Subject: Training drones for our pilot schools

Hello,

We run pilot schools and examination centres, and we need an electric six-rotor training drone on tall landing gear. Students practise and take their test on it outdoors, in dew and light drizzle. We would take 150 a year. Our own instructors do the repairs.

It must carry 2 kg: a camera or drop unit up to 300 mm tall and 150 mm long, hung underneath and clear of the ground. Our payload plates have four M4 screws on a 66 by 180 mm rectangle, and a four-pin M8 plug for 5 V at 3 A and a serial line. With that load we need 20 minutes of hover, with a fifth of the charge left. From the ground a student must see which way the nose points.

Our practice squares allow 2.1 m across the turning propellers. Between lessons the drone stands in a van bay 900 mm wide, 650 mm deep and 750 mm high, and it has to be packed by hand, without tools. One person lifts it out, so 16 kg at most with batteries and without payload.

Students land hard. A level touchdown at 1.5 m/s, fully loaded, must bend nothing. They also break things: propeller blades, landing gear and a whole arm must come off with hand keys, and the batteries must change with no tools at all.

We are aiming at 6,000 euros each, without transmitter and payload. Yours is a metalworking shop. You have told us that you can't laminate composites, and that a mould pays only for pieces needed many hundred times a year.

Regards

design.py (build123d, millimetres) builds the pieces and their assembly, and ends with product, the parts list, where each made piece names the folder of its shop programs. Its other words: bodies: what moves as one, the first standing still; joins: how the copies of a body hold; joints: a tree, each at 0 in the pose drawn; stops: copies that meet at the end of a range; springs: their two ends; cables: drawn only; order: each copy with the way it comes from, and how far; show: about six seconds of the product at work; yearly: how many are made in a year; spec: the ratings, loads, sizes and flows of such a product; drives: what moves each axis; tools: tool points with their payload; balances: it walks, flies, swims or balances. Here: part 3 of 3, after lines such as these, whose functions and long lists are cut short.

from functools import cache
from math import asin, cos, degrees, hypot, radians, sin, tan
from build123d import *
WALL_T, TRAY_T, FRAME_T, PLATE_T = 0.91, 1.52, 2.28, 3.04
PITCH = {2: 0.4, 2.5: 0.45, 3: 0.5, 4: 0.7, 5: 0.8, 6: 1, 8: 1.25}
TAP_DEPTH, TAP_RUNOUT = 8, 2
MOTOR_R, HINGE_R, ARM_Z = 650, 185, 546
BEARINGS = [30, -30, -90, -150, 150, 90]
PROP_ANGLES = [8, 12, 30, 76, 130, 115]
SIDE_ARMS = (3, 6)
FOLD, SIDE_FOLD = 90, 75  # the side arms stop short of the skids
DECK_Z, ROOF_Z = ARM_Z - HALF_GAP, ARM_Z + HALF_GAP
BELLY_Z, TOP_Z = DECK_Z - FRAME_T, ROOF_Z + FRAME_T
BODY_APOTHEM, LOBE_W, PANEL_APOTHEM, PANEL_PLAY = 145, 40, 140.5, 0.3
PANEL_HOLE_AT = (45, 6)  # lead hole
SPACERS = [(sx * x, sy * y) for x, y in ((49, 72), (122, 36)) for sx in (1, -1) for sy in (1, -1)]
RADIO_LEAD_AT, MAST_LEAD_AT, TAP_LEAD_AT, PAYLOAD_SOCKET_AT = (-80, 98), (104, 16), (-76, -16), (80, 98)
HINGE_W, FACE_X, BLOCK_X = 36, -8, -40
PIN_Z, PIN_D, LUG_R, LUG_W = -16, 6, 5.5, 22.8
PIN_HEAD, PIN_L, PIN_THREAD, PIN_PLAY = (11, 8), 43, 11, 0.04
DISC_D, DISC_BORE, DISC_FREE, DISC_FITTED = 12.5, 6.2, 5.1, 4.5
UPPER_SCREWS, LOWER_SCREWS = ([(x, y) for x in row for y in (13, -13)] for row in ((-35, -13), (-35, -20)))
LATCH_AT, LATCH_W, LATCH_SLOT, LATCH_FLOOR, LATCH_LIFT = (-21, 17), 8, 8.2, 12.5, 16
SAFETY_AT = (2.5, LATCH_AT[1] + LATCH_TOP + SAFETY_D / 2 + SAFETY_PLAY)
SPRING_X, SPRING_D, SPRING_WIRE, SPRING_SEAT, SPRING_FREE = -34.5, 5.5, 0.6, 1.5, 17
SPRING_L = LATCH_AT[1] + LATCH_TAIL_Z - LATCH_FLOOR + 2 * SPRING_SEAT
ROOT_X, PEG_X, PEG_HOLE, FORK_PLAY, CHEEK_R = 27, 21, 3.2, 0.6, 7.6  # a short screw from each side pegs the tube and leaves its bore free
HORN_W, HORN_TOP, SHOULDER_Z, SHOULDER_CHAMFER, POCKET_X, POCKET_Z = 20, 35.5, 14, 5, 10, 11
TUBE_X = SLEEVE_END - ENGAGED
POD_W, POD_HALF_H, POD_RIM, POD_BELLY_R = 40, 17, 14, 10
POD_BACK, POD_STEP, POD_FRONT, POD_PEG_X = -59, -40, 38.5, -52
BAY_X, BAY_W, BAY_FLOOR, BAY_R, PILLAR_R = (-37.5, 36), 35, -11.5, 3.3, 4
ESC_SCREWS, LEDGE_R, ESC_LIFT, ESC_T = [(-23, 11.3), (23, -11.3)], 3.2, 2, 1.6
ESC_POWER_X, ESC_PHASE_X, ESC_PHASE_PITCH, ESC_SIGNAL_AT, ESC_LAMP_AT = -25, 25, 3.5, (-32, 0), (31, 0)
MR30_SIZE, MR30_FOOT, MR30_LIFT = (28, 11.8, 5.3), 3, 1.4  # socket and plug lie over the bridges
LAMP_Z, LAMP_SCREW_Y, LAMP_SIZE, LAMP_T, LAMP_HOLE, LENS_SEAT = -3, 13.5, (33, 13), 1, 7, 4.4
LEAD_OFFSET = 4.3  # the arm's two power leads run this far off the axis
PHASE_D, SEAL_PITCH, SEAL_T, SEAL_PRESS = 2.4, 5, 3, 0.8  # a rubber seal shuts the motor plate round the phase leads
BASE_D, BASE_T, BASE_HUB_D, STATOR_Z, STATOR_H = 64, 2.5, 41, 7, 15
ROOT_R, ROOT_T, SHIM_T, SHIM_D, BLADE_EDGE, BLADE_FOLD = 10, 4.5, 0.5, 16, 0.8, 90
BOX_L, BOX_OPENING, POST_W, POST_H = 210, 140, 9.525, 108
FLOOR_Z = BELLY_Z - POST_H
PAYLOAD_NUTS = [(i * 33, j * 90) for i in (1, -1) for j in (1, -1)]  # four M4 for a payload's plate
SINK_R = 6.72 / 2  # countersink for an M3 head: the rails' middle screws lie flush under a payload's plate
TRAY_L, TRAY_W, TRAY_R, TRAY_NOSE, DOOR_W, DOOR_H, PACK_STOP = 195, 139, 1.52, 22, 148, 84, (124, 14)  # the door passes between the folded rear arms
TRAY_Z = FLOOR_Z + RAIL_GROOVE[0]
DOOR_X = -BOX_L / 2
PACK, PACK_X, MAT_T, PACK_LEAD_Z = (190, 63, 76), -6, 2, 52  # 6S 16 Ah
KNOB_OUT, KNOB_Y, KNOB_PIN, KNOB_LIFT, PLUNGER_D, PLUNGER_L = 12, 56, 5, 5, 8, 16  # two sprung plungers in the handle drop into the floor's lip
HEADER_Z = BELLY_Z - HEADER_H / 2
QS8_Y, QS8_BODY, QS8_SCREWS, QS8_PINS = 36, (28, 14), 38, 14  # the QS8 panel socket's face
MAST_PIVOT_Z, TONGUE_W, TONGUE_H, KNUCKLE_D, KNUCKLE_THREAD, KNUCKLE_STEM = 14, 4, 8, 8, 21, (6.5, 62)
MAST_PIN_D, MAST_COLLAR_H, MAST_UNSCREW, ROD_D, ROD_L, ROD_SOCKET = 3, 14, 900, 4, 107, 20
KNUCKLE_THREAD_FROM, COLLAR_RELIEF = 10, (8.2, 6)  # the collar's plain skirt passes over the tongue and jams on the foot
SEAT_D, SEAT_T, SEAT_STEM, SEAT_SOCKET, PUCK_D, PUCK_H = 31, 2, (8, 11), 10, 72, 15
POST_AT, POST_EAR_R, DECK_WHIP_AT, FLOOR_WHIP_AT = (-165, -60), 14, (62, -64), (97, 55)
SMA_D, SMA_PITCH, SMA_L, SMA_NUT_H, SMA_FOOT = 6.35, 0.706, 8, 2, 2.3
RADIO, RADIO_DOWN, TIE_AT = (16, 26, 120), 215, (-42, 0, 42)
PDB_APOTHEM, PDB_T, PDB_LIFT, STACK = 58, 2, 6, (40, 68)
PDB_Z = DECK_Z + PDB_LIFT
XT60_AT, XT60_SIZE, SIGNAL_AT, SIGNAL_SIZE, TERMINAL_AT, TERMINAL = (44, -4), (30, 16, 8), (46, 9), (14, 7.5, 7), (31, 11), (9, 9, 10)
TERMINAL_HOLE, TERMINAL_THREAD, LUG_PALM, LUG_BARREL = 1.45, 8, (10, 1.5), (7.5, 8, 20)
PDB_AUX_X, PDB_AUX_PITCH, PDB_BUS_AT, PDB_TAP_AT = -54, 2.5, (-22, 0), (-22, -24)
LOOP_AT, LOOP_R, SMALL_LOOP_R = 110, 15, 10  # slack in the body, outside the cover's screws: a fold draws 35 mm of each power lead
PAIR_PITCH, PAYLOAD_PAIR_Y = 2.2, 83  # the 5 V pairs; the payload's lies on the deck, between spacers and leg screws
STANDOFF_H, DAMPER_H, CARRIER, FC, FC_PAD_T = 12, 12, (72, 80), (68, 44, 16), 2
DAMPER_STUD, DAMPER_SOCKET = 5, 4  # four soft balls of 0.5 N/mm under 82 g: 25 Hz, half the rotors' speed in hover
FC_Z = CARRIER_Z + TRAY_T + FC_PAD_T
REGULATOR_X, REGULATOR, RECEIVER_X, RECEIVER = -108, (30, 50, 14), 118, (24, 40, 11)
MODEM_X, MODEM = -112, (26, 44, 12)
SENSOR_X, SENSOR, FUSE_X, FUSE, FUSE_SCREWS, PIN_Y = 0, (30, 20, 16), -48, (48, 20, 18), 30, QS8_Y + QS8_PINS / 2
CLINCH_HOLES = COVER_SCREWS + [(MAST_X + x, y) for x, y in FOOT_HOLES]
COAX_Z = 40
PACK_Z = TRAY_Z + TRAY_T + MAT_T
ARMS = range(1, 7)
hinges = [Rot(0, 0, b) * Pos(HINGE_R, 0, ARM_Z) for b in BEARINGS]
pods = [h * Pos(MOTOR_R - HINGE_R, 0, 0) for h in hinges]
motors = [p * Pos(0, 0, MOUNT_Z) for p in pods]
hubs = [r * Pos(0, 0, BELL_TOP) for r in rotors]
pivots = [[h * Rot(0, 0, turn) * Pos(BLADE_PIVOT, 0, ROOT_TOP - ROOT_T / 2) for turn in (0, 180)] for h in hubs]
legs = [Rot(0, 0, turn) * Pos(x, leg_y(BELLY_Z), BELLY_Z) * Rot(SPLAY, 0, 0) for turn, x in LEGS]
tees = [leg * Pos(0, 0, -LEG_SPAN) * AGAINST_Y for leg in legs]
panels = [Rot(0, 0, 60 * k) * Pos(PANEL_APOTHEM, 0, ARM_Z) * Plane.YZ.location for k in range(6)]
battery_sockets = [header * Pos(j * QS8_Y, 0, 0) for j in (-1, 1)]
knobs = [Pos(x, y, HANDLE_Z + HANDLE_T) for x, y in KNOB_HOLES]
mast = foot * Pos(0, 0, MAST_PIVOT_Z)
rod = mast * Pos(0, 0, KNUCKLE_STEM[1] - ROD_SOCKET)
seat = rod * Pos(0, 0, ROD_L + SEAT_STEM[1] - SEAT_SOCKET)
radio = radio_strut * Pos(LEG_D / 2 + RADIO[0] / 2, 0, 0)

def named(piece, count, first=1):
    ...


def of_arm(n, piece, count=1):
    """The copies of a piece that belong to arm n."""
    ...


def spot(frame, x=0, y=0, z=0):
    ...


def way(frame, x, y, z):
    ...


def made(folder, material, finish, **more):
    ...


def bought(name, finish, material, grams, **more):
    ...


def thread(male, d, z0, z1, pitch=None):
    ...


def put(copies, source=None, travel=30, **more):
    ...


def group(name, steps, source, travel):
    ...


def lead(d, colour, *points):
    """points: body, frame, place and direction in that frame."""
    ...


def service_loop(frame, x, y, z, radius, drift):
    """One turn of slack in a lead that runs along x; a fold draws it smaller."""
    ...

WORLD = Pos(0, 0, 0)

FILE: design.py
UP, DOWN, FORE, AFT, PORT, STARBOARD = [0, 0, 1], [0, 0, -1], [1, 0, 0], [-1, 0, 0], [0, 1, 0], [0, -1, 0]
AL, AL_HARD, STAINLESS, SHAFT_STEEL, NYLON = "aluminium 6061-T6", "aluminium 7075-T6", "stainless steel 303", "stainless steel 420", "PA6-GF30"
BLACK, BLACK_PLASTIC = "#17181c anodised aluminium", "#15161a plastic"
FRAMELESS, QS8_PAIR = "frameless outrunner motor 6215, 24N28P, 120 rpm/V, 44.4 V 22 A", "QS8-S anti-spark connector, 150 A"
PLUNGER = "indexing plunger M8 with 5 mm pin, 12 N spring and rest position"
SMA_THREAD = [thread(False, SMA_D, SMA_FOOT, SMA_L, SMA_PITCH)]

pieces = {
    **{name: made(name.lower().replace(" ", "_"), AL, BLACK) for name in (
        "Bottom plate", "Top plate", "Spacer", "Hinge block", "Corner sleeve", "Side sleeve", "Arm tube", "Pod", "Motor plate", "Motor base", "Bell",
        "Leg socket", "Strut clamp", "Box post", "Box floor", "Box side", "Box front", "Header", "Controller carrier",
        "Tray handle", "Mast foot", "Antenna seat")},
    **{name: made(name.lower().replace(" ", "_"), AL_HARD, BLACK) for name in ("Latch", "Propeller hub", "Hub cap", "Mast rod", "Strut", "Skid")},
    **{name: made(name.lower().replace(" ", "_"), STAINLESS, "stainless steel") for name in ("Bearing spacer", "Shaft cap")},
    **{name: made(name.lower().replace(" ", "_"), NYLON, BLACK_PLASTIC) for name in ("Clockwise blade", "Anticlockwise blade", "Tee half")},
    **{name: made(name.lower().replace(" ", "_"), "FR4", "green plastic") for name in ("Distribution board", "Speed controller board", "Lamp board")},
    "Mast knuckle": made("mast_knuckle", AL_HARD, BLACK, threads=[thread(True, KNUCKLE_D, KNUCKLE_THREAD, KNUCKLE_THREAD_FROM)]),
    "Mast collar": made("mast_collar", AL, BLACK, threads=[thread(False, KNUCKLE_D, COLLAR_RELIEF[1], MAST_COLLAR_H)]),
    "Motor shaft": made("motor_shaft", SHAFT_STEEL, "stainless steel"),
    "Hinge pin": made("hinge_pin", SHAFT_STEEL, "stainless steel", threads=[thread(True, PIN_D, PIN_THREAD - PIN_L, -PIN_L)]),
    "Latch spring": made("latch_spring", "stainless steel 304", "stainless steel"),
    "Tray": made("tray", "aluminium 5052-H32", BLACK),
    "Side panel": made("side_panel", "aluminium 5052-H32", BLACK),
    "Phase seal": made("phase_seal", "rubber EPDM", "black rubber"),
    "Rail": made("rail", "acetal (POM)", BLACK_PLASTIC),
    "Cover": made("cover", "ASA", "#d8d6da plastic"),
    "Red lens": made("lens", "PC", "#f0242c plastic"),
    "Green lens": made("lens", "PC", "#2cc86a plastic"),
    "Red sleeve": made("skid_sleeve", "foam", "#dc1430 foam"),
    "Black sleeve": made("skid_sleeve", "foam", "#16181e foam"),
    "Battery mat": made("battery_mat", "foam", "black foam"),
    **{name: {"bought": standard} for standard, names in {
        "ISO7380 M3x5": ["Carrier screw", "Sleeve peg screw"],
        "ISO7380 M3x6": ["Cover screw", "Box side screw", "Box front screw", "Panel screw"],
        "ISO7380 M3x8": ["Lower frame screw", "Upper frame screw", "Motor plate screw", "Box top screw", "Floor screw", "Battery socket screw", "Mast foot screw", "Fuse screw",
                         "Pod peg screw", "Handle screw"],
        "ISO7380 M3x10": ["Blade screw", "Socket screw", "Rail screw"],
        "ISO7380 M3x16": ["Board screw"],
        "ISO7380 M3x20": ["Hub screw"],
        "ISO7380 M4x10": ["Motor screw", "Shaft screw"],
        "ISO7380 M5x8": ["Terminal screw"],
        "ISO4762 M2x8": ["Lens screw"],
        "ISO4762 M2.5x5": ["Controller screw"],
        "ISO4762 M3x10": ["Sleeve clamp screw", "Pod clamp screw", "Socket clamp screw", "Strut clamp screw"],
        "ISO4762 M3x14": ["Tee bolt"],
        "ISO4762 M3x30": ["Skid bolt", "Strut bolt"],
        "ISO10511 M3": ["Tee nut", "Skid nut", "Strut nut"], "ISO7040 M6": ["Hinge nut"], "ISO4035 M8x1": ["Payload socket nut"],
        "ISO2338 4x35": ["Latch pin"], "ISO2338 4x20": ["Catch pin"], "ISO2338 3x12": ["Mast pin"],
        "CLINCH M3": ["Clinch nut"], "CLINCH M4": ["Payload nut"], "BEARING 698": ["Bearing outer ring", "Bearing inner ring"]}.items() for name in names},
    "Stator core": bought(FRAMELESS, "#3c6e50 paint", "electrical steel M270-35A", 105),
    "Stator winding": bought(FRAMELESS, "copper", "copper", 62),
    "Magnet ring": bought(FRAMELESS, "#17181c paint", "steel", 68),
    "Hinge bush": bought("flanged polymer bush 6 x 7 x 10", "grey plastic", "PA6-GF30", 0.2),
    "Hinge key": bought("slotted spring pin ISO 8752 3 x 14", "stainless steel", "stainless spring steel 301", 0.5),
    "Hinge disc springs": bought(f"disc spring stack, three nested pairs of DIN 2093 A 12.5, {DISC_FREE} high when free, 1,200 N at {DISC_FITTED}",
                                 "stainless steel", "stainless spring steel 301", 3),
    "Wave washer": bought("wave washer 16 x 18.8 x 0.15 for a 19 mm bearing, 20 N", "blackened steel", "spring steel", 0.1, flexible=True),
    "Hinge cable bush": bought("ribbed rubber cable bush for a 20 mm hole, 32 long", "black rubber", "rubber EPDM", 2.7),
    "Sleeve cable bush": bought("ribbed rubber cable bush for a 20 mm hole, 18 long", "black rubber", "rubber EPDM", 1.6),
    "Pod cable bush": bought("ribbed rubber cable bush for a 20 mm hole, 7 long", "black rubber", "rubber EPDM", 0.8),
    "Safety pin": bought("ball-detent quick-release pin 4 x 20 with wire lanyard", "stainless steel", "stainless steel 303", 5),
    "Blade washer": bought("PTFE washer 7.2 x 16 x 0.5", "grey plastic", "PTFE", 0.2),
    "Rubber washer": bought("rubber washer 7.2 x 16 x 1.5, 60 Shore A", "black rubber", "rubber EPDM", 0.3),
    "Thermal pad": bought("thermal pad 16 x 24 x 2.5, 3 W/mK", "blue rubber", "silicone", 2),
    "Skid plug": bought("ribbed rubber plug for 19 mm tube", "black rubber", "rubber EPDM", 2),
    "Power grommet": bought("rubber grommet for a 28 mm hole", "black rubber", "rubber EPDM", 2),
    "Lead grommet": bought("rubber grommet for an 8 mm hole", "black rubber", "rubber EPDM", 0.3),
    "Panel grommet": bought("rubber grommet for an 8 mm hole in 1 mm sheet", "black rubber", "rubber EPDM", 0.2),
    "Battery pack": bought("lithium polymer pack 6S 22.2 V 16 Ah 15C with protection board and thermistor", "#24222c plastic", "lithium polymer", 1950),
    "Battery strap": bought("hook-and-loop battery strap 20 x 500", "#b4202c fabric", "fabric", 11),
    "Battery socket": bought(QS8_PAIR + ", panel socket", BLACK_PLASTIC, "PA6", 18),
    "Battery plug": bought(QS8_PAIR + ", plug", BLACK_PLASTIC, "PA6", 16),
    "Plunger body": bought(PLUNGER, "stainless steel", "stainless steel 303", 6, threads=[thread(True, PLUNGER_D, 0, -PLUNGER_L)]),
    "Tray knob": bought(PLUNGER, BLACK_PLASTIC, "stainless steel 303", 6),
    "Main fuse": bought("MIDI fuse 58 V 125 A in a covered holder", BLACK_PLASTIC, "PA6", 28, threads=[
        {**thread(False, 3, 0, TAP_DEPTH), "from": [x, 0, 0], "to": [x, 0, TAP_DEPTH]} for x in (FUSE_SCREWS / 2, -FUSE_SCREWS / 2)]),
    "Arm connector": bought("XT60PW board socket with its XT60 plug, 60 A", "#e0b020 plastic", "PA6", 8),
    "Signal connector": bought("angled two-pin board socket with its latched plug, 2.5 mm pitch", "white plastic", "PA6", 1),
    "Motor connector": bought("MR30 angled board socket with its keyed three-pin plug, 30 A", "#e0b020 plastic", "PA6", 4),
    "Power terminal": bought("solder-in M5 screw terminal, 16 pins, 160 A", "brass", "brass", 6, threads=[thread(False, 5, TERMINAL[2], TERMINAL[2] - TERMINAL_THREAD)]),
    "Power lug": bought("crimp ring lug M5 for 8 AWG with heat-shrink sleeve", "copper", "copper", 4),
    "Payload socket": bought("M8 panel socket, four pins, 5 V 3 A and serial line", "stainless steel", "brass", 5, threads=[thread(True, 8, 0, 9, 1)]),
    "Board spacer": bought("nylon spacer 3.2 x 7 x 6", "white plastic", "PA6", 0.2),
    "Flush rail screw": bought("countersunk screw ISO 10642 M3 x 10", "blackened steel", "steel", 0.7, threads=[thread(True, 3, 1.5 - SINK_R, -10)]),
    "Standoff": bought("hexagon standoff M3 x 12", "aluminium", AL, 0.6, threads=[thread(False, 3, 0, STANDOFF_H)]),
    "Damper": bought("hollow ball damper 13 x 12, 30 Shore A, 0.5 N/mm, M3 stud and socket", "blue rubber", "silicone", 1.5,
                     threads=[thread(True, 3, 0, -DAMPER_STUD), thread(False, 3, DAMPER_H, DAMPER_H - DAMPER_SOCKET)]),
    "Controller pad": bought("double-sided foam mounting pad 62 x 38 x 2", "grey foam", "foam", 1),
    "Flight controller": bought("flight controller with autopilot, gyroscopes, accelerometers, barometer and battery inputs, 5 V 3 W", "#e07818 plastic", "ABS", 60),
    "Regulator": bought("dual step-down regulator module, 60 V in, two outputs of 5 V 3 A, each with its own current limit", "aluminium", AL, 38),
    "Receiver": bought("2.4 GHz control receiver, 5 V 0.5 W", BLACK_PLASTIC, "ABS", 14),
    "Modem": bought("4G modem with SIM and serial port, 5 V 3 W", BLACK_PLASTIC, "ABS", 22),
    "Current sensor": bought("Hall current sensor 200 A, 5 V", "#2050a0 plastic", "ABS", 25),
    "Telemetry radio": bought("telemetry radio with stub antenna, 5 V 2 W", BLACK_PLASTIC, "ABS", 45),
    "Satellite receiver": bought("satellite receiver with compass, 5 V 0.5 W", "white plastic", "ABS", 50),
    "Post antenna": bought("4G post antenna with SMA plug", BLACK_PLASTIC, "ABS", 35, threads=SMA_THREAD),
    "Deck antenna": bought("hinged 2.4 GHz whip antenna with SMA plug", BLACK_PLASTIC, "ABS", 18, threads=SMA_THREAD),
    "Floor antenna": bought("2.4 GHz whip antenna with SMA plug", BLACK_PLASTIC, "ABS", 8, threads=SMA_THREAD),
    "Antenna nut": bought("SMA bulkhead nut 1/4-36", "brass", "brass", 0.5, threads=[thread(False, SMA_D, 0, SMA_NUT_H, SMA_PITCH)]),
    "Antenna socket": bought("SMA bulkhead socket on an RG178 lead", "brass", "brass", 3, threads=[thread(True, SMA_D, -FRAME_T, SMA_L, SMA_PITCH)]),
    "Cable tie": bought("releasable cable tie 4.8 x 200", BLACK_PLASTIC, "PA6", 1.1, flexible=True),
}

bodies, joints, joins, stops, springs, drives, cables, arm_steps, propeller_steps = {"frame": ["Bottom plate-1"]}, [], [], [], [], [], [], [], []
across = {}  # how far each rotor turns to lay its hub across the arm

for n, hinge, pod, motor, hub in zip(ARMS, hinges, pods, motors, hubs):
    one = lambda piece: of_arm(n, piece)[0]
    some = lambda piece, count: of_arm(n, piece, count)
    out, inward, left, right = way(hinge, 1, 0, 0), way(hinge, -1, 0, 0), way(hinge, 0, 1, 0), way(hinge, 0, -1, 0)
    arm, rotor, latch, safety, hand = f"arm {n}", f"rotor {n}", f"latch {n}", f"safety pin {n}", -1 if n % 2 else 1
    outer, inner, washers, blades = some("Bearing outer ring", 2), some("Bearing inner ring", 2), some("Blade washer", 4), some("Blade", 2)
    fold, liners = SIDE_FOLD if n in SIDE_ARMS else FOLD, [one("Hinge cable bush"), one("Sleeve cable bush"), one("Pod cable bush")]
    across[rotor] = hand * (BEARINGS[n - 1] + 90 - PROP_ANGLES[n - 1]) % 360

    bodies[arm] = [*map(one, ("Sleeve", "Catch pin", "Hinge pin", "Hinge key", "Hinge disc springs", "Hinge nut", "Sleeve clamp screw", "Arm tube", "Pod", "Pod clamp screw", "Thermal pad",
                              "Speed controller board", "Motor connector", "Lamp board", "Lens", "Motor plate", "Phase seal", "Motor base", "Wave washer", "Stator core", "Stator winding")),
                   *some("Sleeve peg screw", 2), *some("Pod peg screw", 2), *some("Controller screw", 2), *some("Lens screw", 2), *some("Motor plate screw", 4), *some("Motor screw", 4),
                   *outer, *liners[1:]]
    bodies[rotor] = [*map(one, ("Bell", "Magnet ring", "Motor shaft", "Bearing spacer", "Shaft cap", "Shaft screw", "Propeller hub", "Hub cap")),
                     *inner, *washers, *some("Rubber washer", 2), *some("Hub screw", 2), *some("Blade screw", 2)]
    bodies[latch], bodies[safety] = [one("Latch")], [one("Safety pin")]
    joints += [
        {"name": f"fold {n}", "type": "hinge", "on": "frame", "moves": arm, "at": spot(hinge, 0, 0, PIN_Z), "axis": left, "range": [0, fold],
         "after": {safety: HORN_W + 5, latch: LATCH_LIFT, rotor: across[rotor], f"blade {n}a": BLADE_FOLD, f"blade {n}b": -BLADE_FOLD}, "holds_by": [one("Latch"), one("Catch pin")]},
        {"name": latch, "type": "hinge", "on": "frame", "moves": latch, "at": spot(hinge, LATCH_AT[0], 0, LATCH_AT[1]), "axis": right, "range": [0, LATCH_LIFT],
         "after": {safety: HORN_W + 5}},
        {"name": safety, "type": "slide", "on": arm, "moves": safety, "at": spot(hinge, SAFETY_AT[0], 0, SAFETY_AT[1]), "axis": left, "range": [0, HORN_W + 5], "comes_out": True},
        {"name": rotor, "type": "hinge", "on": arm, "moves": rotor, "at": spot(motor), "axis": [0, 0, hand]}]
    stops += [{"joint": f"fold {n}", "at": at, "between": [one("Sleeve"), one("Hinge block")]} for at in (0, fold)]
    stops += [{"joint": latch, "at": at, "between": [one("Latch"), one(stop)]} for at, stop in ((0, "Catch pin"), (LATCH_LIFT, "Hinge block"))]
    for letter, copy, washer, pivot in zip("ab", blades, washers[2:], pivots[n - 1]):
        name = f"blade {n}{letter}"
        bodies[name] = [copy]
        joints.append({"name": name, "type": "hinge", "on": rotor, "moves": name, "at": spot(pivot), "axis": UP, "range": [-BLADE_FOLD, BLADE_FOLD], "holds_by": [washer, copy]})
    springs.append({"copy": one("Latch spring"), "from": ["frame", spot(hinge, SPRING_X, 0, LATCH_FLOOR - SPRING_SEAT)],
                    "to": [latch, spot(hinge, SPRING_X, 0, LATCH_FLOOR - SPRING_SEAT + SPRING_L)]})
    drives.append({"joint": rotor, "by": [one("Stator core"), one("Magnet ring")], "rated": 1.0, "peak": 1.6, "speed": 4500 * 6})  # 0.080 N m/A at 12.6 A, and at the controller's limit of 20 A
    joins += [[bush, one("Hinge block"), "press"] for bush in (*some("Hinge bush", 2), liners[0])] + [[liners[1], one("Sleeve"), "press"], [liners[2], one("Pod"), "press"]]
    joins += [[outer[0], one("Motor base"), "press"]] + [[ring, one("Motor shaft"), "press"] for ring in inner]
    joins += [[one(a), one(b), how] for a, b, how in (
        ("Latch pin", "Hinge block", "press"), ("Catch pin", "Sleeve", "press"), ("Hinge key", "Hinge pin", "press"), ("Sleeve", "Arm tube", "clamp"), ("Pod", "Arm tube", "clamp"),
        ("Stator core", "Motor base", "glue"), ("Magnet ring", "Bell", "glue"), ("Motor shaft", "Bell", "press"), ("Phase seal", "Motor plate", "press"),
        ("Motor connector", "Speed controller board", "solder"))]
    joins.append([one("Thermal pad"), one("Pod"), "glue"])
    joins += [[one("Arm connector"), "Distribution board-1", "solder"], [one("Signal connector"), "Distribution board-1", "solder"]]

    motor_steps = [
        put(one("Motor base")), put([outer[0], inner[0]], DOWN, 10), put(one("Bearing spacer"), UP, 20), put(one("Wave washer"), UP, 10), put([outer[1], inner[1]], UP, 10),
        put([one("Stator core"), one("Stator winding")], UP, 25),
        *group(f"bell {n}", [put(one("Bell")), put(one("Magnet ring"), DOWN, 10), put(one("Motor shaft"), UP, 35)], UP, 35),
        put(one("Shaft cap"), DOWN, 10), put(one("Shaft screw"), DOWN, 15), put(one("Motor plate"), DOWN, 10), put(one("Phase seal"), DOWN, 10), put(some("Motor screw", 4), DOWN, 15)]
    pod_steps = [
        put(one("Pod")), put(liners[2], inward, 55), put(one("Thermal pad"), UP, 30),
        *group(f"controller {n}", [put(one("Speed controller board")), put(one("Motor connector"), UP, 10)], UP, 30), put(some("Controller screw", 2), UP, 30),
        put(one("Lamp board"), out, 10), put(one("Lens"), out, 10), put(some("Lens screw", 2), out, 15),
        *group(f"motor {n}", motor_steps, UP, 15), put(some("Motor plate screw", 4), UP, 45)]
    block_steps = [
        put(one("Hinge block")), put(liners[0], inward, 35), put(some("Hinge bush", 2)[0], left, 15), put(some("Hinge bush", 2)[1], right, 15),
        put(one("Latch spring"), UP, 15), put(one("Latch"), UP, 20), put(one("Latch pin"), left, 40)]
    arm_steps += group(arm + " complete", [
        *block_steps, put(one("Sleeve"), out, 25), put(liners[1], out, 65), put(one("Catch pin"), left, 25),
        *group(f"hinge pin {n}", [put(one("Hinge pin")), put(one("Hinge key"), out, 15)], left, 52),
        put(one("Hinge disc springs"), right, 15), put(one("Hinge nut"), right, 12), put(one("Safety pin"), left, 25),
        put(one("Arm tube"), out, 50), *map(put, some("Sleeve peg screw", 2), (left, right)), put(one("Sleeve clamp screw"), right, 20),
        *group(f"pod {n}", pod_steps, out, 50), *map(put, some("Pod peg screw", 2), (left, right)), put(one("Pod clamp screw"), UP, 20)], UP, 60)
    propeller_steps += [*group(f"propeller {n}", [
        put(one("Propeller hub")), put(washers[:2], UP, 10), put(blades, UP, 10), put(washers[2:], UP, 10), put(some("Rubber washer", 2), UP, 10),
        put(one("Hub cap"), UP, 10), put(some("Blade screw", 2), UP, 15)], UP, 15),
        put(some("Hub screw", 2), UP, 24)]

    pdb_z, esc_z = PDB_Z + PDB_T - ARM_Z, BAY_FLOOR + ESC_LIFT + ESC_T
    for colour, j in (("red", 1), ("black", -1)):
        y, pin = j * LEAD_OFFSET, (XT60_AT[1] + j * 3.6, pdb_z + XT60_SIZE[2] / 2)
        cables.append(lead(3.4, colour, ("frame", hinge, (XT60_AT[0] + XT60_SIZE[0] - HINGE_R, *pin), FORE), *service_loop(hinge, LOOP_AT - HINGE_R, *pin, LOOP_R, 3.6),
                           ("frame", hinge, (BLOCK_X, y, 3.5), FORE), ("frame", hinge, (FACE_X, y, 3.5), FORE), (arm, hinge, (TUBE_X, y, LEAD_OFFSET), FORE),
                           (arm, pod, (ESC_POWER_X + esc_z - LEAD_OFFSET, y, LEAD_OFFSET), FORE), (arm, pod, (ESC_POWER_X, y, esc_z), DOWN)))
    signal_x = SIGNAL_AT[0] + SIGNAL_SIZE[0] - HINGE_R  # the back of the signal plug
    cables.append(lead(2, "grey", ("frame", hinge, (signal_x, SIGNAL_AT[1], pdb_z + SIGNAL_SIZE[2] / 2), FORE), ("frame", hinge, (signal_x + 16, SIGNAL_AT[1], pdb_z + 12), FORE),
                       *service_loop(hinge, LOOP_AT - HINGE_R, SIGNAL_AT[1], pdb_z + 12, SMALL_LOOP_R, -2.4),
                       ("frame", hinge, (BLOCK_X, 0, 1), FORE), ("frame", hinge, (FACE_X, 0, 1), FORE), (arm, hinge, (TUBE_X, 0, 1), FORE),
                       (arm, pod, (ESC_SIGNAL_AT[0] - 8, 0, esc_z + 8), FORE), (arm, pod, (*ESC_SIGNAL_AT, esc_z), DOWN)))
    plug_x, plug_z = ESC_PHASE_X + MR30_FOOT / 2 - MR30_SIZE[0], esc_z + MR30_LIFT + MR30_SIZE[2] / 2
    for colour, j in (("yellow", -1), ("black", 0), ("red", 1)):  # low between the capacitors, far from the shaft's screw
        cables.append(lead(PHASE_D, colour, (arm, pod, (plug_x, j * ESC_PHASE_PITCH, plug_z), AFT), (arm, pod, (plug_x - 10, j * ESC_PHASE_PITCH, plug_z), AFT),
                           (arm, pod, (-ESC_PHASE_X, j * SEAL_PITCH, POD_RIM - 4), UP), (arm, motor, (-ESC_PHASE_X, j * SEAL_PITCH, STATOR_Z - 2), UP)))
    cables.append(lead(1.2, "white", (arm, pod, (*ESC_LAMP_AT, esc_z), UP), (arm, pod, (POD_FRONT, 0, LAMP_Z), FORE)))
    cables.append({**lead(1, "black", (safety, hinge, (SAFETY_AT[0], HORN_W / 2 + 10, SAFETY_AT[1]), PORT), (arm, hinge, (PEG_X / 2, HINGE_W + 4, SHOULDER_Z), (0.5, 0, -1)),
                          (arm, hinge, (PEG_X, HINGE_W / 2 + 1.5, 0), STARBOARD)), "finish": "stainless steel"})  # the safety pin's lanyard, its eye under a peg screw

bodies.update({
    "tray": ["Tray-1", "Tray handle-1", *named("Handle screw", 2), *named("Plunger body", 2), "Battery mat-1", *named("Battery pack", 2), *named("Battery strap", 2)],
    "knob 1": ["Tray knob-1"], "knob 2": ["Tray knob-2"], "plug 1": ["Battery plug-1"], "plug 2": ["Battery plug-2"],
    "mast": ["Mast knuckle-1", "Mast rod-1", "Antenna seat-1", "Satellite receiver-1"], "collar": ["Mast collar-1"]})
joints += [
    {"name": "tray", "type": "slide", "on": "frame", "moves": "tray", "at": [DOOR_X, 0, TRAY_Z], "axis": AFT, "range": [0, TRAY_L], "comes_out": True,
     "after": {"knob 1": KNOB_LIFT, "knob 2": KNOB_LIFT, "plug 1": 15, "plug 2": 15}, "holds_by": ["Tray knob-1", "Box floor-1"]},
    *[{"name": f"knob {k}", "type": "slide", "on": "tray", "moves": f"knob {k}", "at": spot(knob), "axis": UP, "range": [0, KNOB_LIFT], "holds_by": [f"Tray knob-{k}", f"Plunger body-{k}"]}
      for k, knob in enumerate(knobs, 1)],
    # Each plug slides in its socket on the frame, then hangs on its pack's leads and leaves with the tray
    *[{"name": f"plug {k}", "type": "slide", "on": "tray", "moves": f"plug {k}", "at": spot(socket), "axis": AFT, "range": [0, 15], "comes_out": True}
      for k, socket in enumerate(battery_sockets, 1)],
    {"name": "mast", "type": "hinge", "on": "frame", "moves": "mast", "at": spot(mast), "axis": PORT, "range": [0, 90], "after": {"collar": MAST_UNSCREW},
     "holds_by": ["Mast collar-1", "Mast foot-1"]},
    # Two and a half turns free the mast; the collar can run on off its thread and stays captive under the antenna
    {"name": "collar", "type": "screw", "on": "mast", "moves": "collar", "at": spot(mast), "axis": UP, "pitch": PITCH[KNUCKLE_D], "range": [0, MAST_UNSCREW]}]
stops += [{"joint": "mast", "at": at, "between": ["Mast knuckle-1", "Mast foot-1"]} for at in (0, 90)]

SKID_OF_LEG = {1: 1, 2: 1, 3: 2, 4: 2}
for k, skid in SKID_OF_LEG.items():
    joins += [[holder, f"Strut-{k}", "clamp"] for holder in (f"Leg socket-{k}", f"Strut clamp-{k}", *of_arm(k, "Tee half", 2))]
    joins.append([f"Skid plug-{k}", f"Skid-{skid}", "press"])
joins += [[f"{colour} sleeve-{k}", f"Skid-{k}", "press"] for colour in ("Red", "Black") for k in (1, 2)]  # the foam is stretched over the tube
joins += [[nut, "Top plate-1", "press"] for nut in named("Clinch nut", len(CLINCH_HOLES))]  # the plate flows into each nut's undercut
joins += [[nut, "Box floor-1", "press"] for nut in named("Payload nut", len(PAYLOAD_NUTS))]
joins += [[terminal, "Distribution board-1", "solder"] for terminal in named("Power terminal", 2)]
joins += [[unit, "Bottom plate-1", "glue"] for unit in ("Regulator-1", "Receiver-1", "Current sensor-1")]  # double-sided tape
joins += [[tie, held, "tie"] for tie in named("Cable tie", 3) for held in ("Strut-2", "Telemetry radio-1")]
joins += [[strap, held, "tie"] for strap in named("Battery strap", 2) for held in ("Tray-1", *named("Battery pack", 2))]  # hook and loop
joins += [["Controller pad-1", "Controller carrier-1", "glue"], ["Flight controller-1", "Controller pad-1", "glue"], ["Battery mat-1", "Tray-1", "glue"],
          ["Satellite receiver-1", "Antenna seat-1", "glue"], ["Modem-1", "Top plate-1", "glue"]]  # double-sided tape
joins += [["Mast pin-1", "Mast foot-1", "press"], ["Mast rod-1", "Mast knuckle-1", "glue"], ["Mast rod-1", "Antenna seat-1", "glue"]]

gear_steps = []
for skid in (1, 2):
    for k in (2 * skid - 1, 2 * skid):
        gear_steps += [put(f"Strut-{k}", way(legs[k - 1], 0, 0, -1), 140),
                       put(f"Socket clamp screw-{k}", way(legs[k - 1], -1, 0, 0), 20), put(f"Strut clamp screw-{k}", way(legs[k - 1], 1, 0, 0), 20)]
    gear_steps += group(f"skid {skid}", [put(f"Skid-{skid}"), put(f"Red sleeve-{skid}", FORE, 175), put(f"Black sleeve-{skid}", AFT, 175),
                                         put(f"Skid plug-{2 * skid - 1}", FORE, 15), put(f"Skid plug-{2 * skid}", AFT, 15)], way(legs[2 * skid - 1], 0, 0, -1), 20)
    for k in (2 * skid - 1, 2 * skid):
        front, back = way(tees[k - 1], 0, 0, 1), way(tees[k - 1], 0, 0, -1)
        gear_steps += [put(f"Tee half-{2 * k - 1}", front, 15), put(f"Tee half-{2 * k}", back, 15),
                       put([*of_arm(k, "Tee bolt", 2), f"Skid bolt-{k}", f"Strut bolt-{k}"], back, 35), put([*of_arm(k, "Tee nut", 2), f"Skid nut-{k}", f"Strut nut-{k}"], front, 10)]

# A panel slides past the hinge nuts, the rear one from below the antenna's ear, and is then pushed home
panel_steps = [put(f"Side panel-{k}", path=[[10 * v for v in way(panel, 0, 0, 1)], [0, 0, -50 if k == 4 else 50]]) for k, panel in enumerate(panels, 1)]
panel_steps += [put("Panel grommet-1", FORE, 10), put("Panel grommet-2", AFT, 10)]
panel_steps += [put(screw, way(hinge, 0, j, 0), 12) for n, hinge in zip(ARMS, hinges) for screw, j in zip(of_arm(n, "Panel screw", 2), (1, -1))]

FRAME_SCREWS = len(BEARINGS) * len(UPPER_SCREWS)
order = [
    put("Bottom plate-1"), put([*named("Power grommet", 2), "Lead grommet-1", "Lead grommet-3"], UP, 10), put("Payload socket-1", DOWN, 15), put("Payload socket nut-1", UP, 12),
    put(named("Leg socket", 4), DOWN, 10), put(named("Socket screw", 16), UP, 15), put(named("Box post", 4), DOWN, 10),
    *group("header", [put("Header-1"), put(named("Battery socket", 2), AFT, 22), put(named("Battery socket screw", 4), AFT, 12)], DOWN, 115),
    put(named("Box top screw", 6), UP, 12), put(["Current sensor-1", "Main fuse-1"], DOWN, 10), put(named("Fuse screw", 2), UP, 12),
    put(named("Spacer", len(SPACERS)), UP, 10), put(named("Lower frame screw", len(SPACERS), FRAME_SCREWS + 1), DOWN, 12),
    *arm_steps, put(named("Lower frame screw", FRAME_SCREWS), DOWN, 12),
    put(named("Board screw", 4), DOWN, 22), put(named("Board spacer", 4), UP, 18),
    *group("distribution", [put("Distribution board-1"), put(named("Arm connector", 6) + named("Signal connector", 6) + named("Power terminal", 2), UP, 10)], UP, 50),
    put(named("Power lug", 2), UP, 10), put(named("Terminal screw", 2), UP, 12), put(named("Standoff", 4), UP, 10),
    put(named("Damper", 4), UP, 10), put("Controller carrier-1", UP, 10), put(named("Carrier screw", 4), UP, 10),
    put("Controller pad-1", UP, 10), put("Flight controller-1", UP, 10), put(["Regulator-1", "Receiver-1"], UP, 50),
    *group("deck", [
        put("Top plate-1"), put(named("Clinch nut", len(CLINCH_HOLES)), DOWN, 10), put("Lead grommet-2", UP, 10), put("Modem-1", DOWN, 10),
        put(named("Antenna socket", 2), DOWN, 12), put(named("Antenna nut", 2), UP, 10)], UP, 40),
    put(named("Upper frame screw", FRAME_SCREWS + len(SPACERS)), UP, 60), *panel_steps, put(["Post antenna-1", "Deck antenna-1"], UP, 12),
    *group("mast", [put("Mast foot-1"), put("Mast knuckle-1", UP, 15), put("Mast pin-1", PORT, 15), put("Mast collar-1", UP, 60), put("Mast rod-1", UP, 25), put("Antenna seat-1", UP, 15)], UP, 10),
    put(named("Mast foot screw", 3), UP, 12), put("Satellite receiver-1", UP, 10), put("Cover-1", UP, 30), put(named("Cover screw", 4), UP, 10),
    put("Box front-1", DOWN, 110), put("Panel grommet-3", FORE, 10), put(named("Box front screw", 4), FORE, 10), put(named("Box side", 2), DOWN, 110),
    put(named("Box side screw", 4), STARBOARD, 10), put(named("Box side screw", 4, 5), PORT, 10),
    *group("floor", [put("Box floor-1"), put(named("Payload nut", 4), UP, 10), put(named("Strut clamp", 4) + named("Rail", 2), UP, 10),
                     put(named("Floor screw", 8, 5) + named("Rail screw", 4) + named("Flush rail screw", 2), DOWN, 12),
                     put("Antenna socket-3", UP, 12), put("Antenna nut-3", DOWN, 10), put("Floor antenna-1", DOWN, 12)], DOWN, 30),
    put(named("Floor screw", 4), DOWN, 12), *gear_steps,
    put("Telemetry radio-1", FORE, 20), put(named("Cable tie", 3), in_place="tied"), *propeller_steps,
    *group("battery", [put("Tray-1"), put("Tray handle-1", AFT, 10), put(named("Handle screw", 2), FORE, 12), put("Battery mat-1", UP, 20),
                       put(named("Battery pack", 2)[0], UP, 100), put(named("Battery pack", 2)[1], UP, 100),
                       put(named("Battery strap", 2), in_place="threaded")], AFT, 225),
    *[put([f"Plunger body-{k}", f"Tray knob-{k}"], UP, 25) for k in (1, 2)], put(named("Battery plug", 2), AFT, 15)]

#   44.4 V, 38 A in hover, 120 A at most: two 6S packs (240 A), each on a QS8-S (150 A); a link puts the sockets in series; 8 AWG runs through the 125 A fuse
#     and the current sensor to two ring lugs on the distribution board's terminals (160 A).
#     Six XT60 branches of 14 AWG run through the arms to the speed controllers; three 16 AWG phase leads go from each MR30 plug to its stator.
#     Each arm's leads share a braided sheath from their loop to the tube, which pushes the slack back into the body as the arm is raised.
#   Current: full throttle at 44.4 V is 4,500 rpm and 19 A a motor. Each controller measures its current by a shunt and holds it to 20 A, on full packs and with a blocked
#     propeller too, and lowers that limit when its thermistor passes 100 C.
#   12 V, 0.1 A, made on each speed controller: its gate drivers and, by the white lead, its lamp. Each arm's grey lead brings throttle and signal ground.
#   5 V, 2 A: a fused 44.4 V branch to the regulator, and from its first output to the flight controller, which feeds and reads receiver, current sensor,
#     satellite receiver, telemetry radio and modem. The post antenna serves the modem; the two whips serve the receiver.
#   5 V, 3 A of payload: a 20 AWG pair from the regulator's second output to the payload socket, which takes only its serial line from the flight controller.
#   Battery: dividers on the distribution board give the flight controller the whole voltage and, by a tap on the link with 47 kilohm at its root, each pack's.
#     At 3.6 V a cell in either pack it warns and flies home, at 3.4 V it lands; under 3.8 V it won't arm.
#   Lost link: the motors run on. The flight controller holds its position for 3 s, then flies home and lands; without a satellite fix it lands where it is.
#   Stop: only the transmitter's guarded motor-stop switch, or disarming on the ground, ends the throttle pulses and opens the bridges; pulling either QS8 cuts all power.
def on_frame(*points):
    return [("frame", WORLD, at, toward) for at, toward in points]


SOCKET_BACK, PLUG_BACK = DOOR_X + 18, DOOR_X - 19
BOARD_Z, FC_TOP, OVER_FC, FC_PORT_X = PDB_Z + PDB_T, FC_Z + FC[2] - 3, FC_Z + FC[2] + 10, FC[0] / 2 - 8
MAIN_Z, TURN_X, LINK_Y = BOARD_Z + TERMINAL[2] + LUG_BARREL[0] / 2, 66, QS8_Y - QS8_PINS / 2
for k, j in ((1, 1), (2, -1)):
    for colour, y in (("red", j * QS8_Y + QS8_PINS / 2), ("black", j * QS8_Y - QS8_PINS / 2)):
        z = PACK_Z + PACK_LEAD_Z
        cables.append(lead(6.5, colour, ("tray", WORLD, (PACK_X - PACK[0] / 2, y, z), AFT), ("tray", WORLD, (PLUG_BACK - 2, y, z), AFT),
                           ("tray", WORLD, (PLUG_BACK - 2 - (HEADER_Z - z) / 2, y, (HEADER_Z + z) / 2), UP), (f"plug {k}", WORLD, (PLUG_BACK, y, HEADER_Z), FORE)))
for colour, j, start in (("red", 1, SENSOR_X + SENSOR[0] / 2), ("black", -1, SOCKET_BACK)):
    dy, dz = TERMINAL_AT[1] - PIN_Y, MAIN_Z - HEADER_Z
    cables.append(lead(6.5, colour, *on_frame(((start, j * PIN_Y, HEADER_Z), FORE), ((TURN_X, j * PIN_Y, HEADER_Z), FORE),
                                              ((TURN_X + hypot(dy, dz) / 2, j * (PIN_Y + dy / 2), HEADER_Z + dz / 2), (0, j * dy, dz)),
                                              ((TURN_X, j * TERMINAL_AT[1], MAIN_Z), AFT), ((TERMINAL_AT[0] + LUG_BARREL[2], j * TERMINAL_AT[1], MAIN_Z), AFT))))
REGULATOR_FRONT, RECEIVER_BACK = REGULATOR_X + REGULATOR[0] / 2, RECEIVER_X - RECEIVER[0] / 2
PAIR, PAYLOAD_PINS = (("red", PAIR_PITCH / 2), ("black", -PAIR_PITCH / 2)), Pos(*PAYLOAD_SOCKET_AT, DECK_Z + 9 - FRAME_T)
cables += [
    *[lead(6.5, "red", *on_frame(((start, PIN_Y, HEADER_Z), FORE), ((end, PIN_Y, HEADER_Z), FORE)))
      for start, end in ((SOCKET_BACK, FUSE_X - FUSE[0] / 2), (FUSE_X + FUSE[0] / 2, SENSOR_X - SENSOR[0] / 2))],
    lead(6.5, "blue", *on_frame(((SOCKET_BACK, LINK_Y, HEADER_Z), FORE), ((SOCKET_BACK + LINK_Y, 0, HEADER_Z), STARBOARD), ((SOCKET_BACK, -LINK_Y, HEADER_Z), AFT))),
    *[lead(1.8, colour, *on_frame(((PDB_AUX_X, y, BOARD_Z), UP), ((PDB_AUX_X - 12, y, BOARD_Z + 14), AFT), ((REGULATOR_FRONT, y, DECK_Z + 7), AFT)))
      for colour, y in (("red", PDB_AUX_PITCH / 2), ("black", -PDB_AUX_PITCH / 2))],
    *[lead(1.6, colour, *on_frame(((REGULATOR_FRONT, 16 + y, DECK_Z + 7), FORE), ((-60, 10 + y, ARM_Z + 12), (0.4, -0.1, 1)), ((-36, 5 + y, OVER_FC), FORE), ((-FC_PORT_X, 5 + y, FC_TOP), DOWN)))
      for colour, y in PAIR],
    *[lead(1.8, colour, *on_frame(((REGULATOR_FRONT - 7 - y, REGULATOR[1] / 2, DECK_Z + 7), PORT), ((-42, PAYLOAD_PAIR_Y + y, DECK_Z + 1), FORE), ((36, PAYLOAD_PAIR_Y + y, DECK_Z + 1), FORE)),
           ("frame", PAYLOAD_PINS, (-12.5, y, 10), FORE), ("frame", PAYLOAD_PINS, (-2.5, y, 0), DOWN)) for colour, y in PAIR],
    lead(2.4, "grey", *on_frame(((*PDB_BUS_AT, BOARD_Z), UP), ((-36, 0, ARM_Z - 2), AFT), ((-48, -3, ARM_Z + 13), UP), ((-46, -5, ARM_Z + 30), (0.2, 0, 1)), ((-36, -5, OVER_FC), FORE), ((-FC_PORT_X, -5, FC_TOP), DOWN))),
    lead(1.4, "blue", *on_frame(((SOCKET_BACK, -LINK_Y + 4, HEADER_Z - 3), FORE), ((*TAP_LEAD_AT, BELLY_Z - 3), UP), ((*TAP_LEAD_AT, DECK_Z + 6), UP),
                                ((-60, -18, BOARD_Z + 13), FORE), ((PDB_TAP_AT[0] - 12, PDB_TAP_AT[1], BOARD_Z + 13), FORE), ((*PDB_TAP_AT, BOARD_Z), DOWN))),
    lead(2.4, "black", ("frame", PAYLOAD_PINS, (0, 0, 0), UP), *on_frame(((70, 80, ARM_Z + 3), (-0.5, -1, 0.1)), ((58, 50, ARM_Z + 8), (-0.3, -1, 0.2)),
                                 ((47, 26, ARM_Z + 24), (-0.3, -0.4, 1)), ((36, 18, OVER_FC), (-1, -0.4, 0)), ((FC_PORT_X, 15, FC_TOP), DOWN))),
    lead(2, "grey", *on_frame(((MODEM_X + MODEM[0] / 2, -15, ROOF_Z - MODEM[2] / 2), FORE), ((-62, -15, ROOF_Z - MODEM[2] / 2), FORE), ((-48, -15, ARM_Z + 29), (0.3, 0, 1)),
                              ((-36, -15, OVER_FC), FORE), ((-FC_PORT_X, -15, FC_TOP), DOWN))),
    lead(2, "grey", *on_frame(((RECEIVER_BACK + 8, 0, DECK_Z + RECEIVER[2]), UP), ((95, 0, ARM_Z + 5), AFT), ((62, -3, ARM_Z + 9), (-1, 0, 0.3)), ((48, -5, ARM_Z + 25), (-0.3, 0, 1)),
                              ((36, -5, OVER_FC), AFT), ((FC_PORT_X, -5, FC_TOP), DOWN))),
    lead(1.6, "white", *on_frame(((SENSOR_X + SENSOR[0] / 2, PIN_Y - 7, HEADER_Z - 2), FORE), ((68, 33, ARM_Z - 35), (1, -0.2, 0.2)), ((78, 31, ARM_Z - 24), UP), ((72, 25, ARM_Z + 4), (-0.5, -0.5, 1)),
                                 ((54, 10, ARM_Z + 17), (-0.7, -0.3, 1)), ((38, 5, OVER_FC - 1), (-1, 0, 0.3)), ((FC_PORT_X, 5, FC_TOP), DOWN))),
    lead(2, "black", ("mast", seat, (-20, 6, SEAT_T), DOWN), ("mast", rod, (-5, 3, 60), DOWN), ("mast", mast, (-12, 6, 35), (-0.5, 0.3, -1)),
         *on_frame(((*MAST_LEAD_AT, TOP_Z + 6), DOWN), ((*MAST_LEAD_AT, ROOF_Z - 3), DOWN)),
         *service_loop(Plane((88, 12, ARM_Z + 10), x_dir=AFT, z_dir=STARBOARD).location, 0, 0, 0, SMALL_LOOP_R, -2.4),
         *on_frame(((64, -8, ARM_Z + 13), (-1, -0.8, 0.2)), ((48, -15, ARM_Z + 27), (-0.3, 0, 1)), ((36, -15, OVER_FC), AFT), ((FC_PORT_X, -15, FC_TOP), DOWN))),
    lead(2.4, "black", *on_frame(((-FC_PORT_X, 15, FC_TOP), UP), ((-36, 20, OVER_FC), (-1, 0.5, 0)), ((-47, 27, ARM_Z + 23), (-0.2, 0.3, -1)), ((-60, 52, ARM_Z + 5), (-0.5, 1, -0.1)),
                                 ((-77, 88, ARM_Z - 3), (-0.3, 1, -0.6)), ((*RADIO_LEAD_AT, DECK_Z + 3), DOWN), ((*RADIO_LEAD_AT, BELLY_Z - 10), DOWN),
                                 ((-66, 106, FLOOR_Z), DOWN), ((-52, 122, ARM_Z - 171), (0.7, 0.7, -0.4))), ("frame", radio, (0, -RADIO[1] / 2, RADIO[2] / 2 - 8), PORT)),
    lead(1.8, "black", *on_frame(((*POST_AT, TOP_Z - 8), DOWN), ((-155, -52, ARM_Z + 6), (1, 0.6, 0)), ((-PANEL_APOTHEM, -PANEL_HOLE_AT[0], ARM_Z + PANEL_HOLE_AT[1]), FORE),
                                 ((-118, -46, ARM_Z + 9), FORE), ((MODEM_X + 6, -MODEM[1] / 2, ROOF_Z - MODEM[2] / 2), PORT))),
    lead(1.8, "black", *on_frame(((*DECK_WHIP_AT, TOP_Z - 8), DOWN), ((76, -74, ARM_Z + 5), (1, -0.6, 0)), ((116, -67, ARM_Z + 12), (0.3, 1, 0)),
                                 ((113, -34, ARM_Z - 8), (-0.1, 1, -0.9)), ((RECEIVER_X - 6, -RECEIVER[1] / 2, DECK_Z + 6), PORT))),
    lead(1.8, "black", *on_frame(((RECEIVER_X - 6, RECEIVER[1] / 2, DECK_Z + 6), PORT), ((114, 42, ARM_Z - 3), (0.2, 1, 0.8)), ((PANEL_APOTHEM, PANEL_HOLE_AT[0], ARM_Z + PANEL_HOLE_AT[1]), FORE),
                                 ((215, 45, ARM_Z + 27), FORE), ((272, 50, ARM_Z - 28), DOWN), ((232, 55, ARM_Z - 77), AFT), ((170, 55, ARM_Z - 43), (-1, 0, 0.4)),
                                 ((BOX_L / 2 + 1, FLOOR_WHIP_AT[1], FLOOR_Z + POST_H / 2 + COAX_Z), AFT), ((FLOOR_WHIP_AT[0], FLOOR_WHIP_AT[1], ARM_Z - 49), DOWN), ((*FLOOR_WHIP_AT, FLOOR_Z - FRAME_T + 8), DOWN))),
]

spin = lambda turns: {f"rotor {n}": 360 * turns + across[f"rotor {n}"] for n in ARMS}
every = lambda joint, value: {joint.format(n): value for n in ARMS}
blades_in = {**every("blade {}a", BLADE_FOLD), **every("blade {}b", -BLADE_FOLD)}

product = {
    "name": "Six-rotor training drone",
    "yearly": 150,
    "pieces": pieces,
    "bodies": bodies,
    "joins": joins,
    "joints": joints,
    "stops": stops,
    "springs": springs,
    "drives": drives,
    "tools": [{"on": "Box floor-1", "at": [0, 0, FLOOR_Z - FRAME_T], "payload_kg": 2}],
    "balances": True,  # it flies
    "cables": cables,
    "order": order,
    "show": [
        {"light": True, "seconds": 0.3},
        {"move": spin(6), "seconds": 3.5, "steady": True},
        {"move": {**blades_in, **every("safety pin {}", HORN_W + 5), "collar": MAST_UNSCREW}, "seconds": 0.8},
        {"move": every("latch {}", LATCH_LIFT), "seconds": 0.3},
        {"move": {**{f"fold {n}": SIDE_FOLD if n in SIDE_ARMS else FOLD for n in ARMS}, "mast": 90}, "seconds": 1.5}],
    "spec": {
        "grams": 12000,  # an estimate: 14 kg at take-off less 2 kg of payload
        "volts": 44.4, "watts": 1700, "run_hours": 0.34,
        "loads": [{"on": f"Motor base-{n}", "newtons": 52, "way": UP} for n in (1, 3)] + [{"on": "Box floor-1", "newtons": 50, "way": DOWN}]},
}
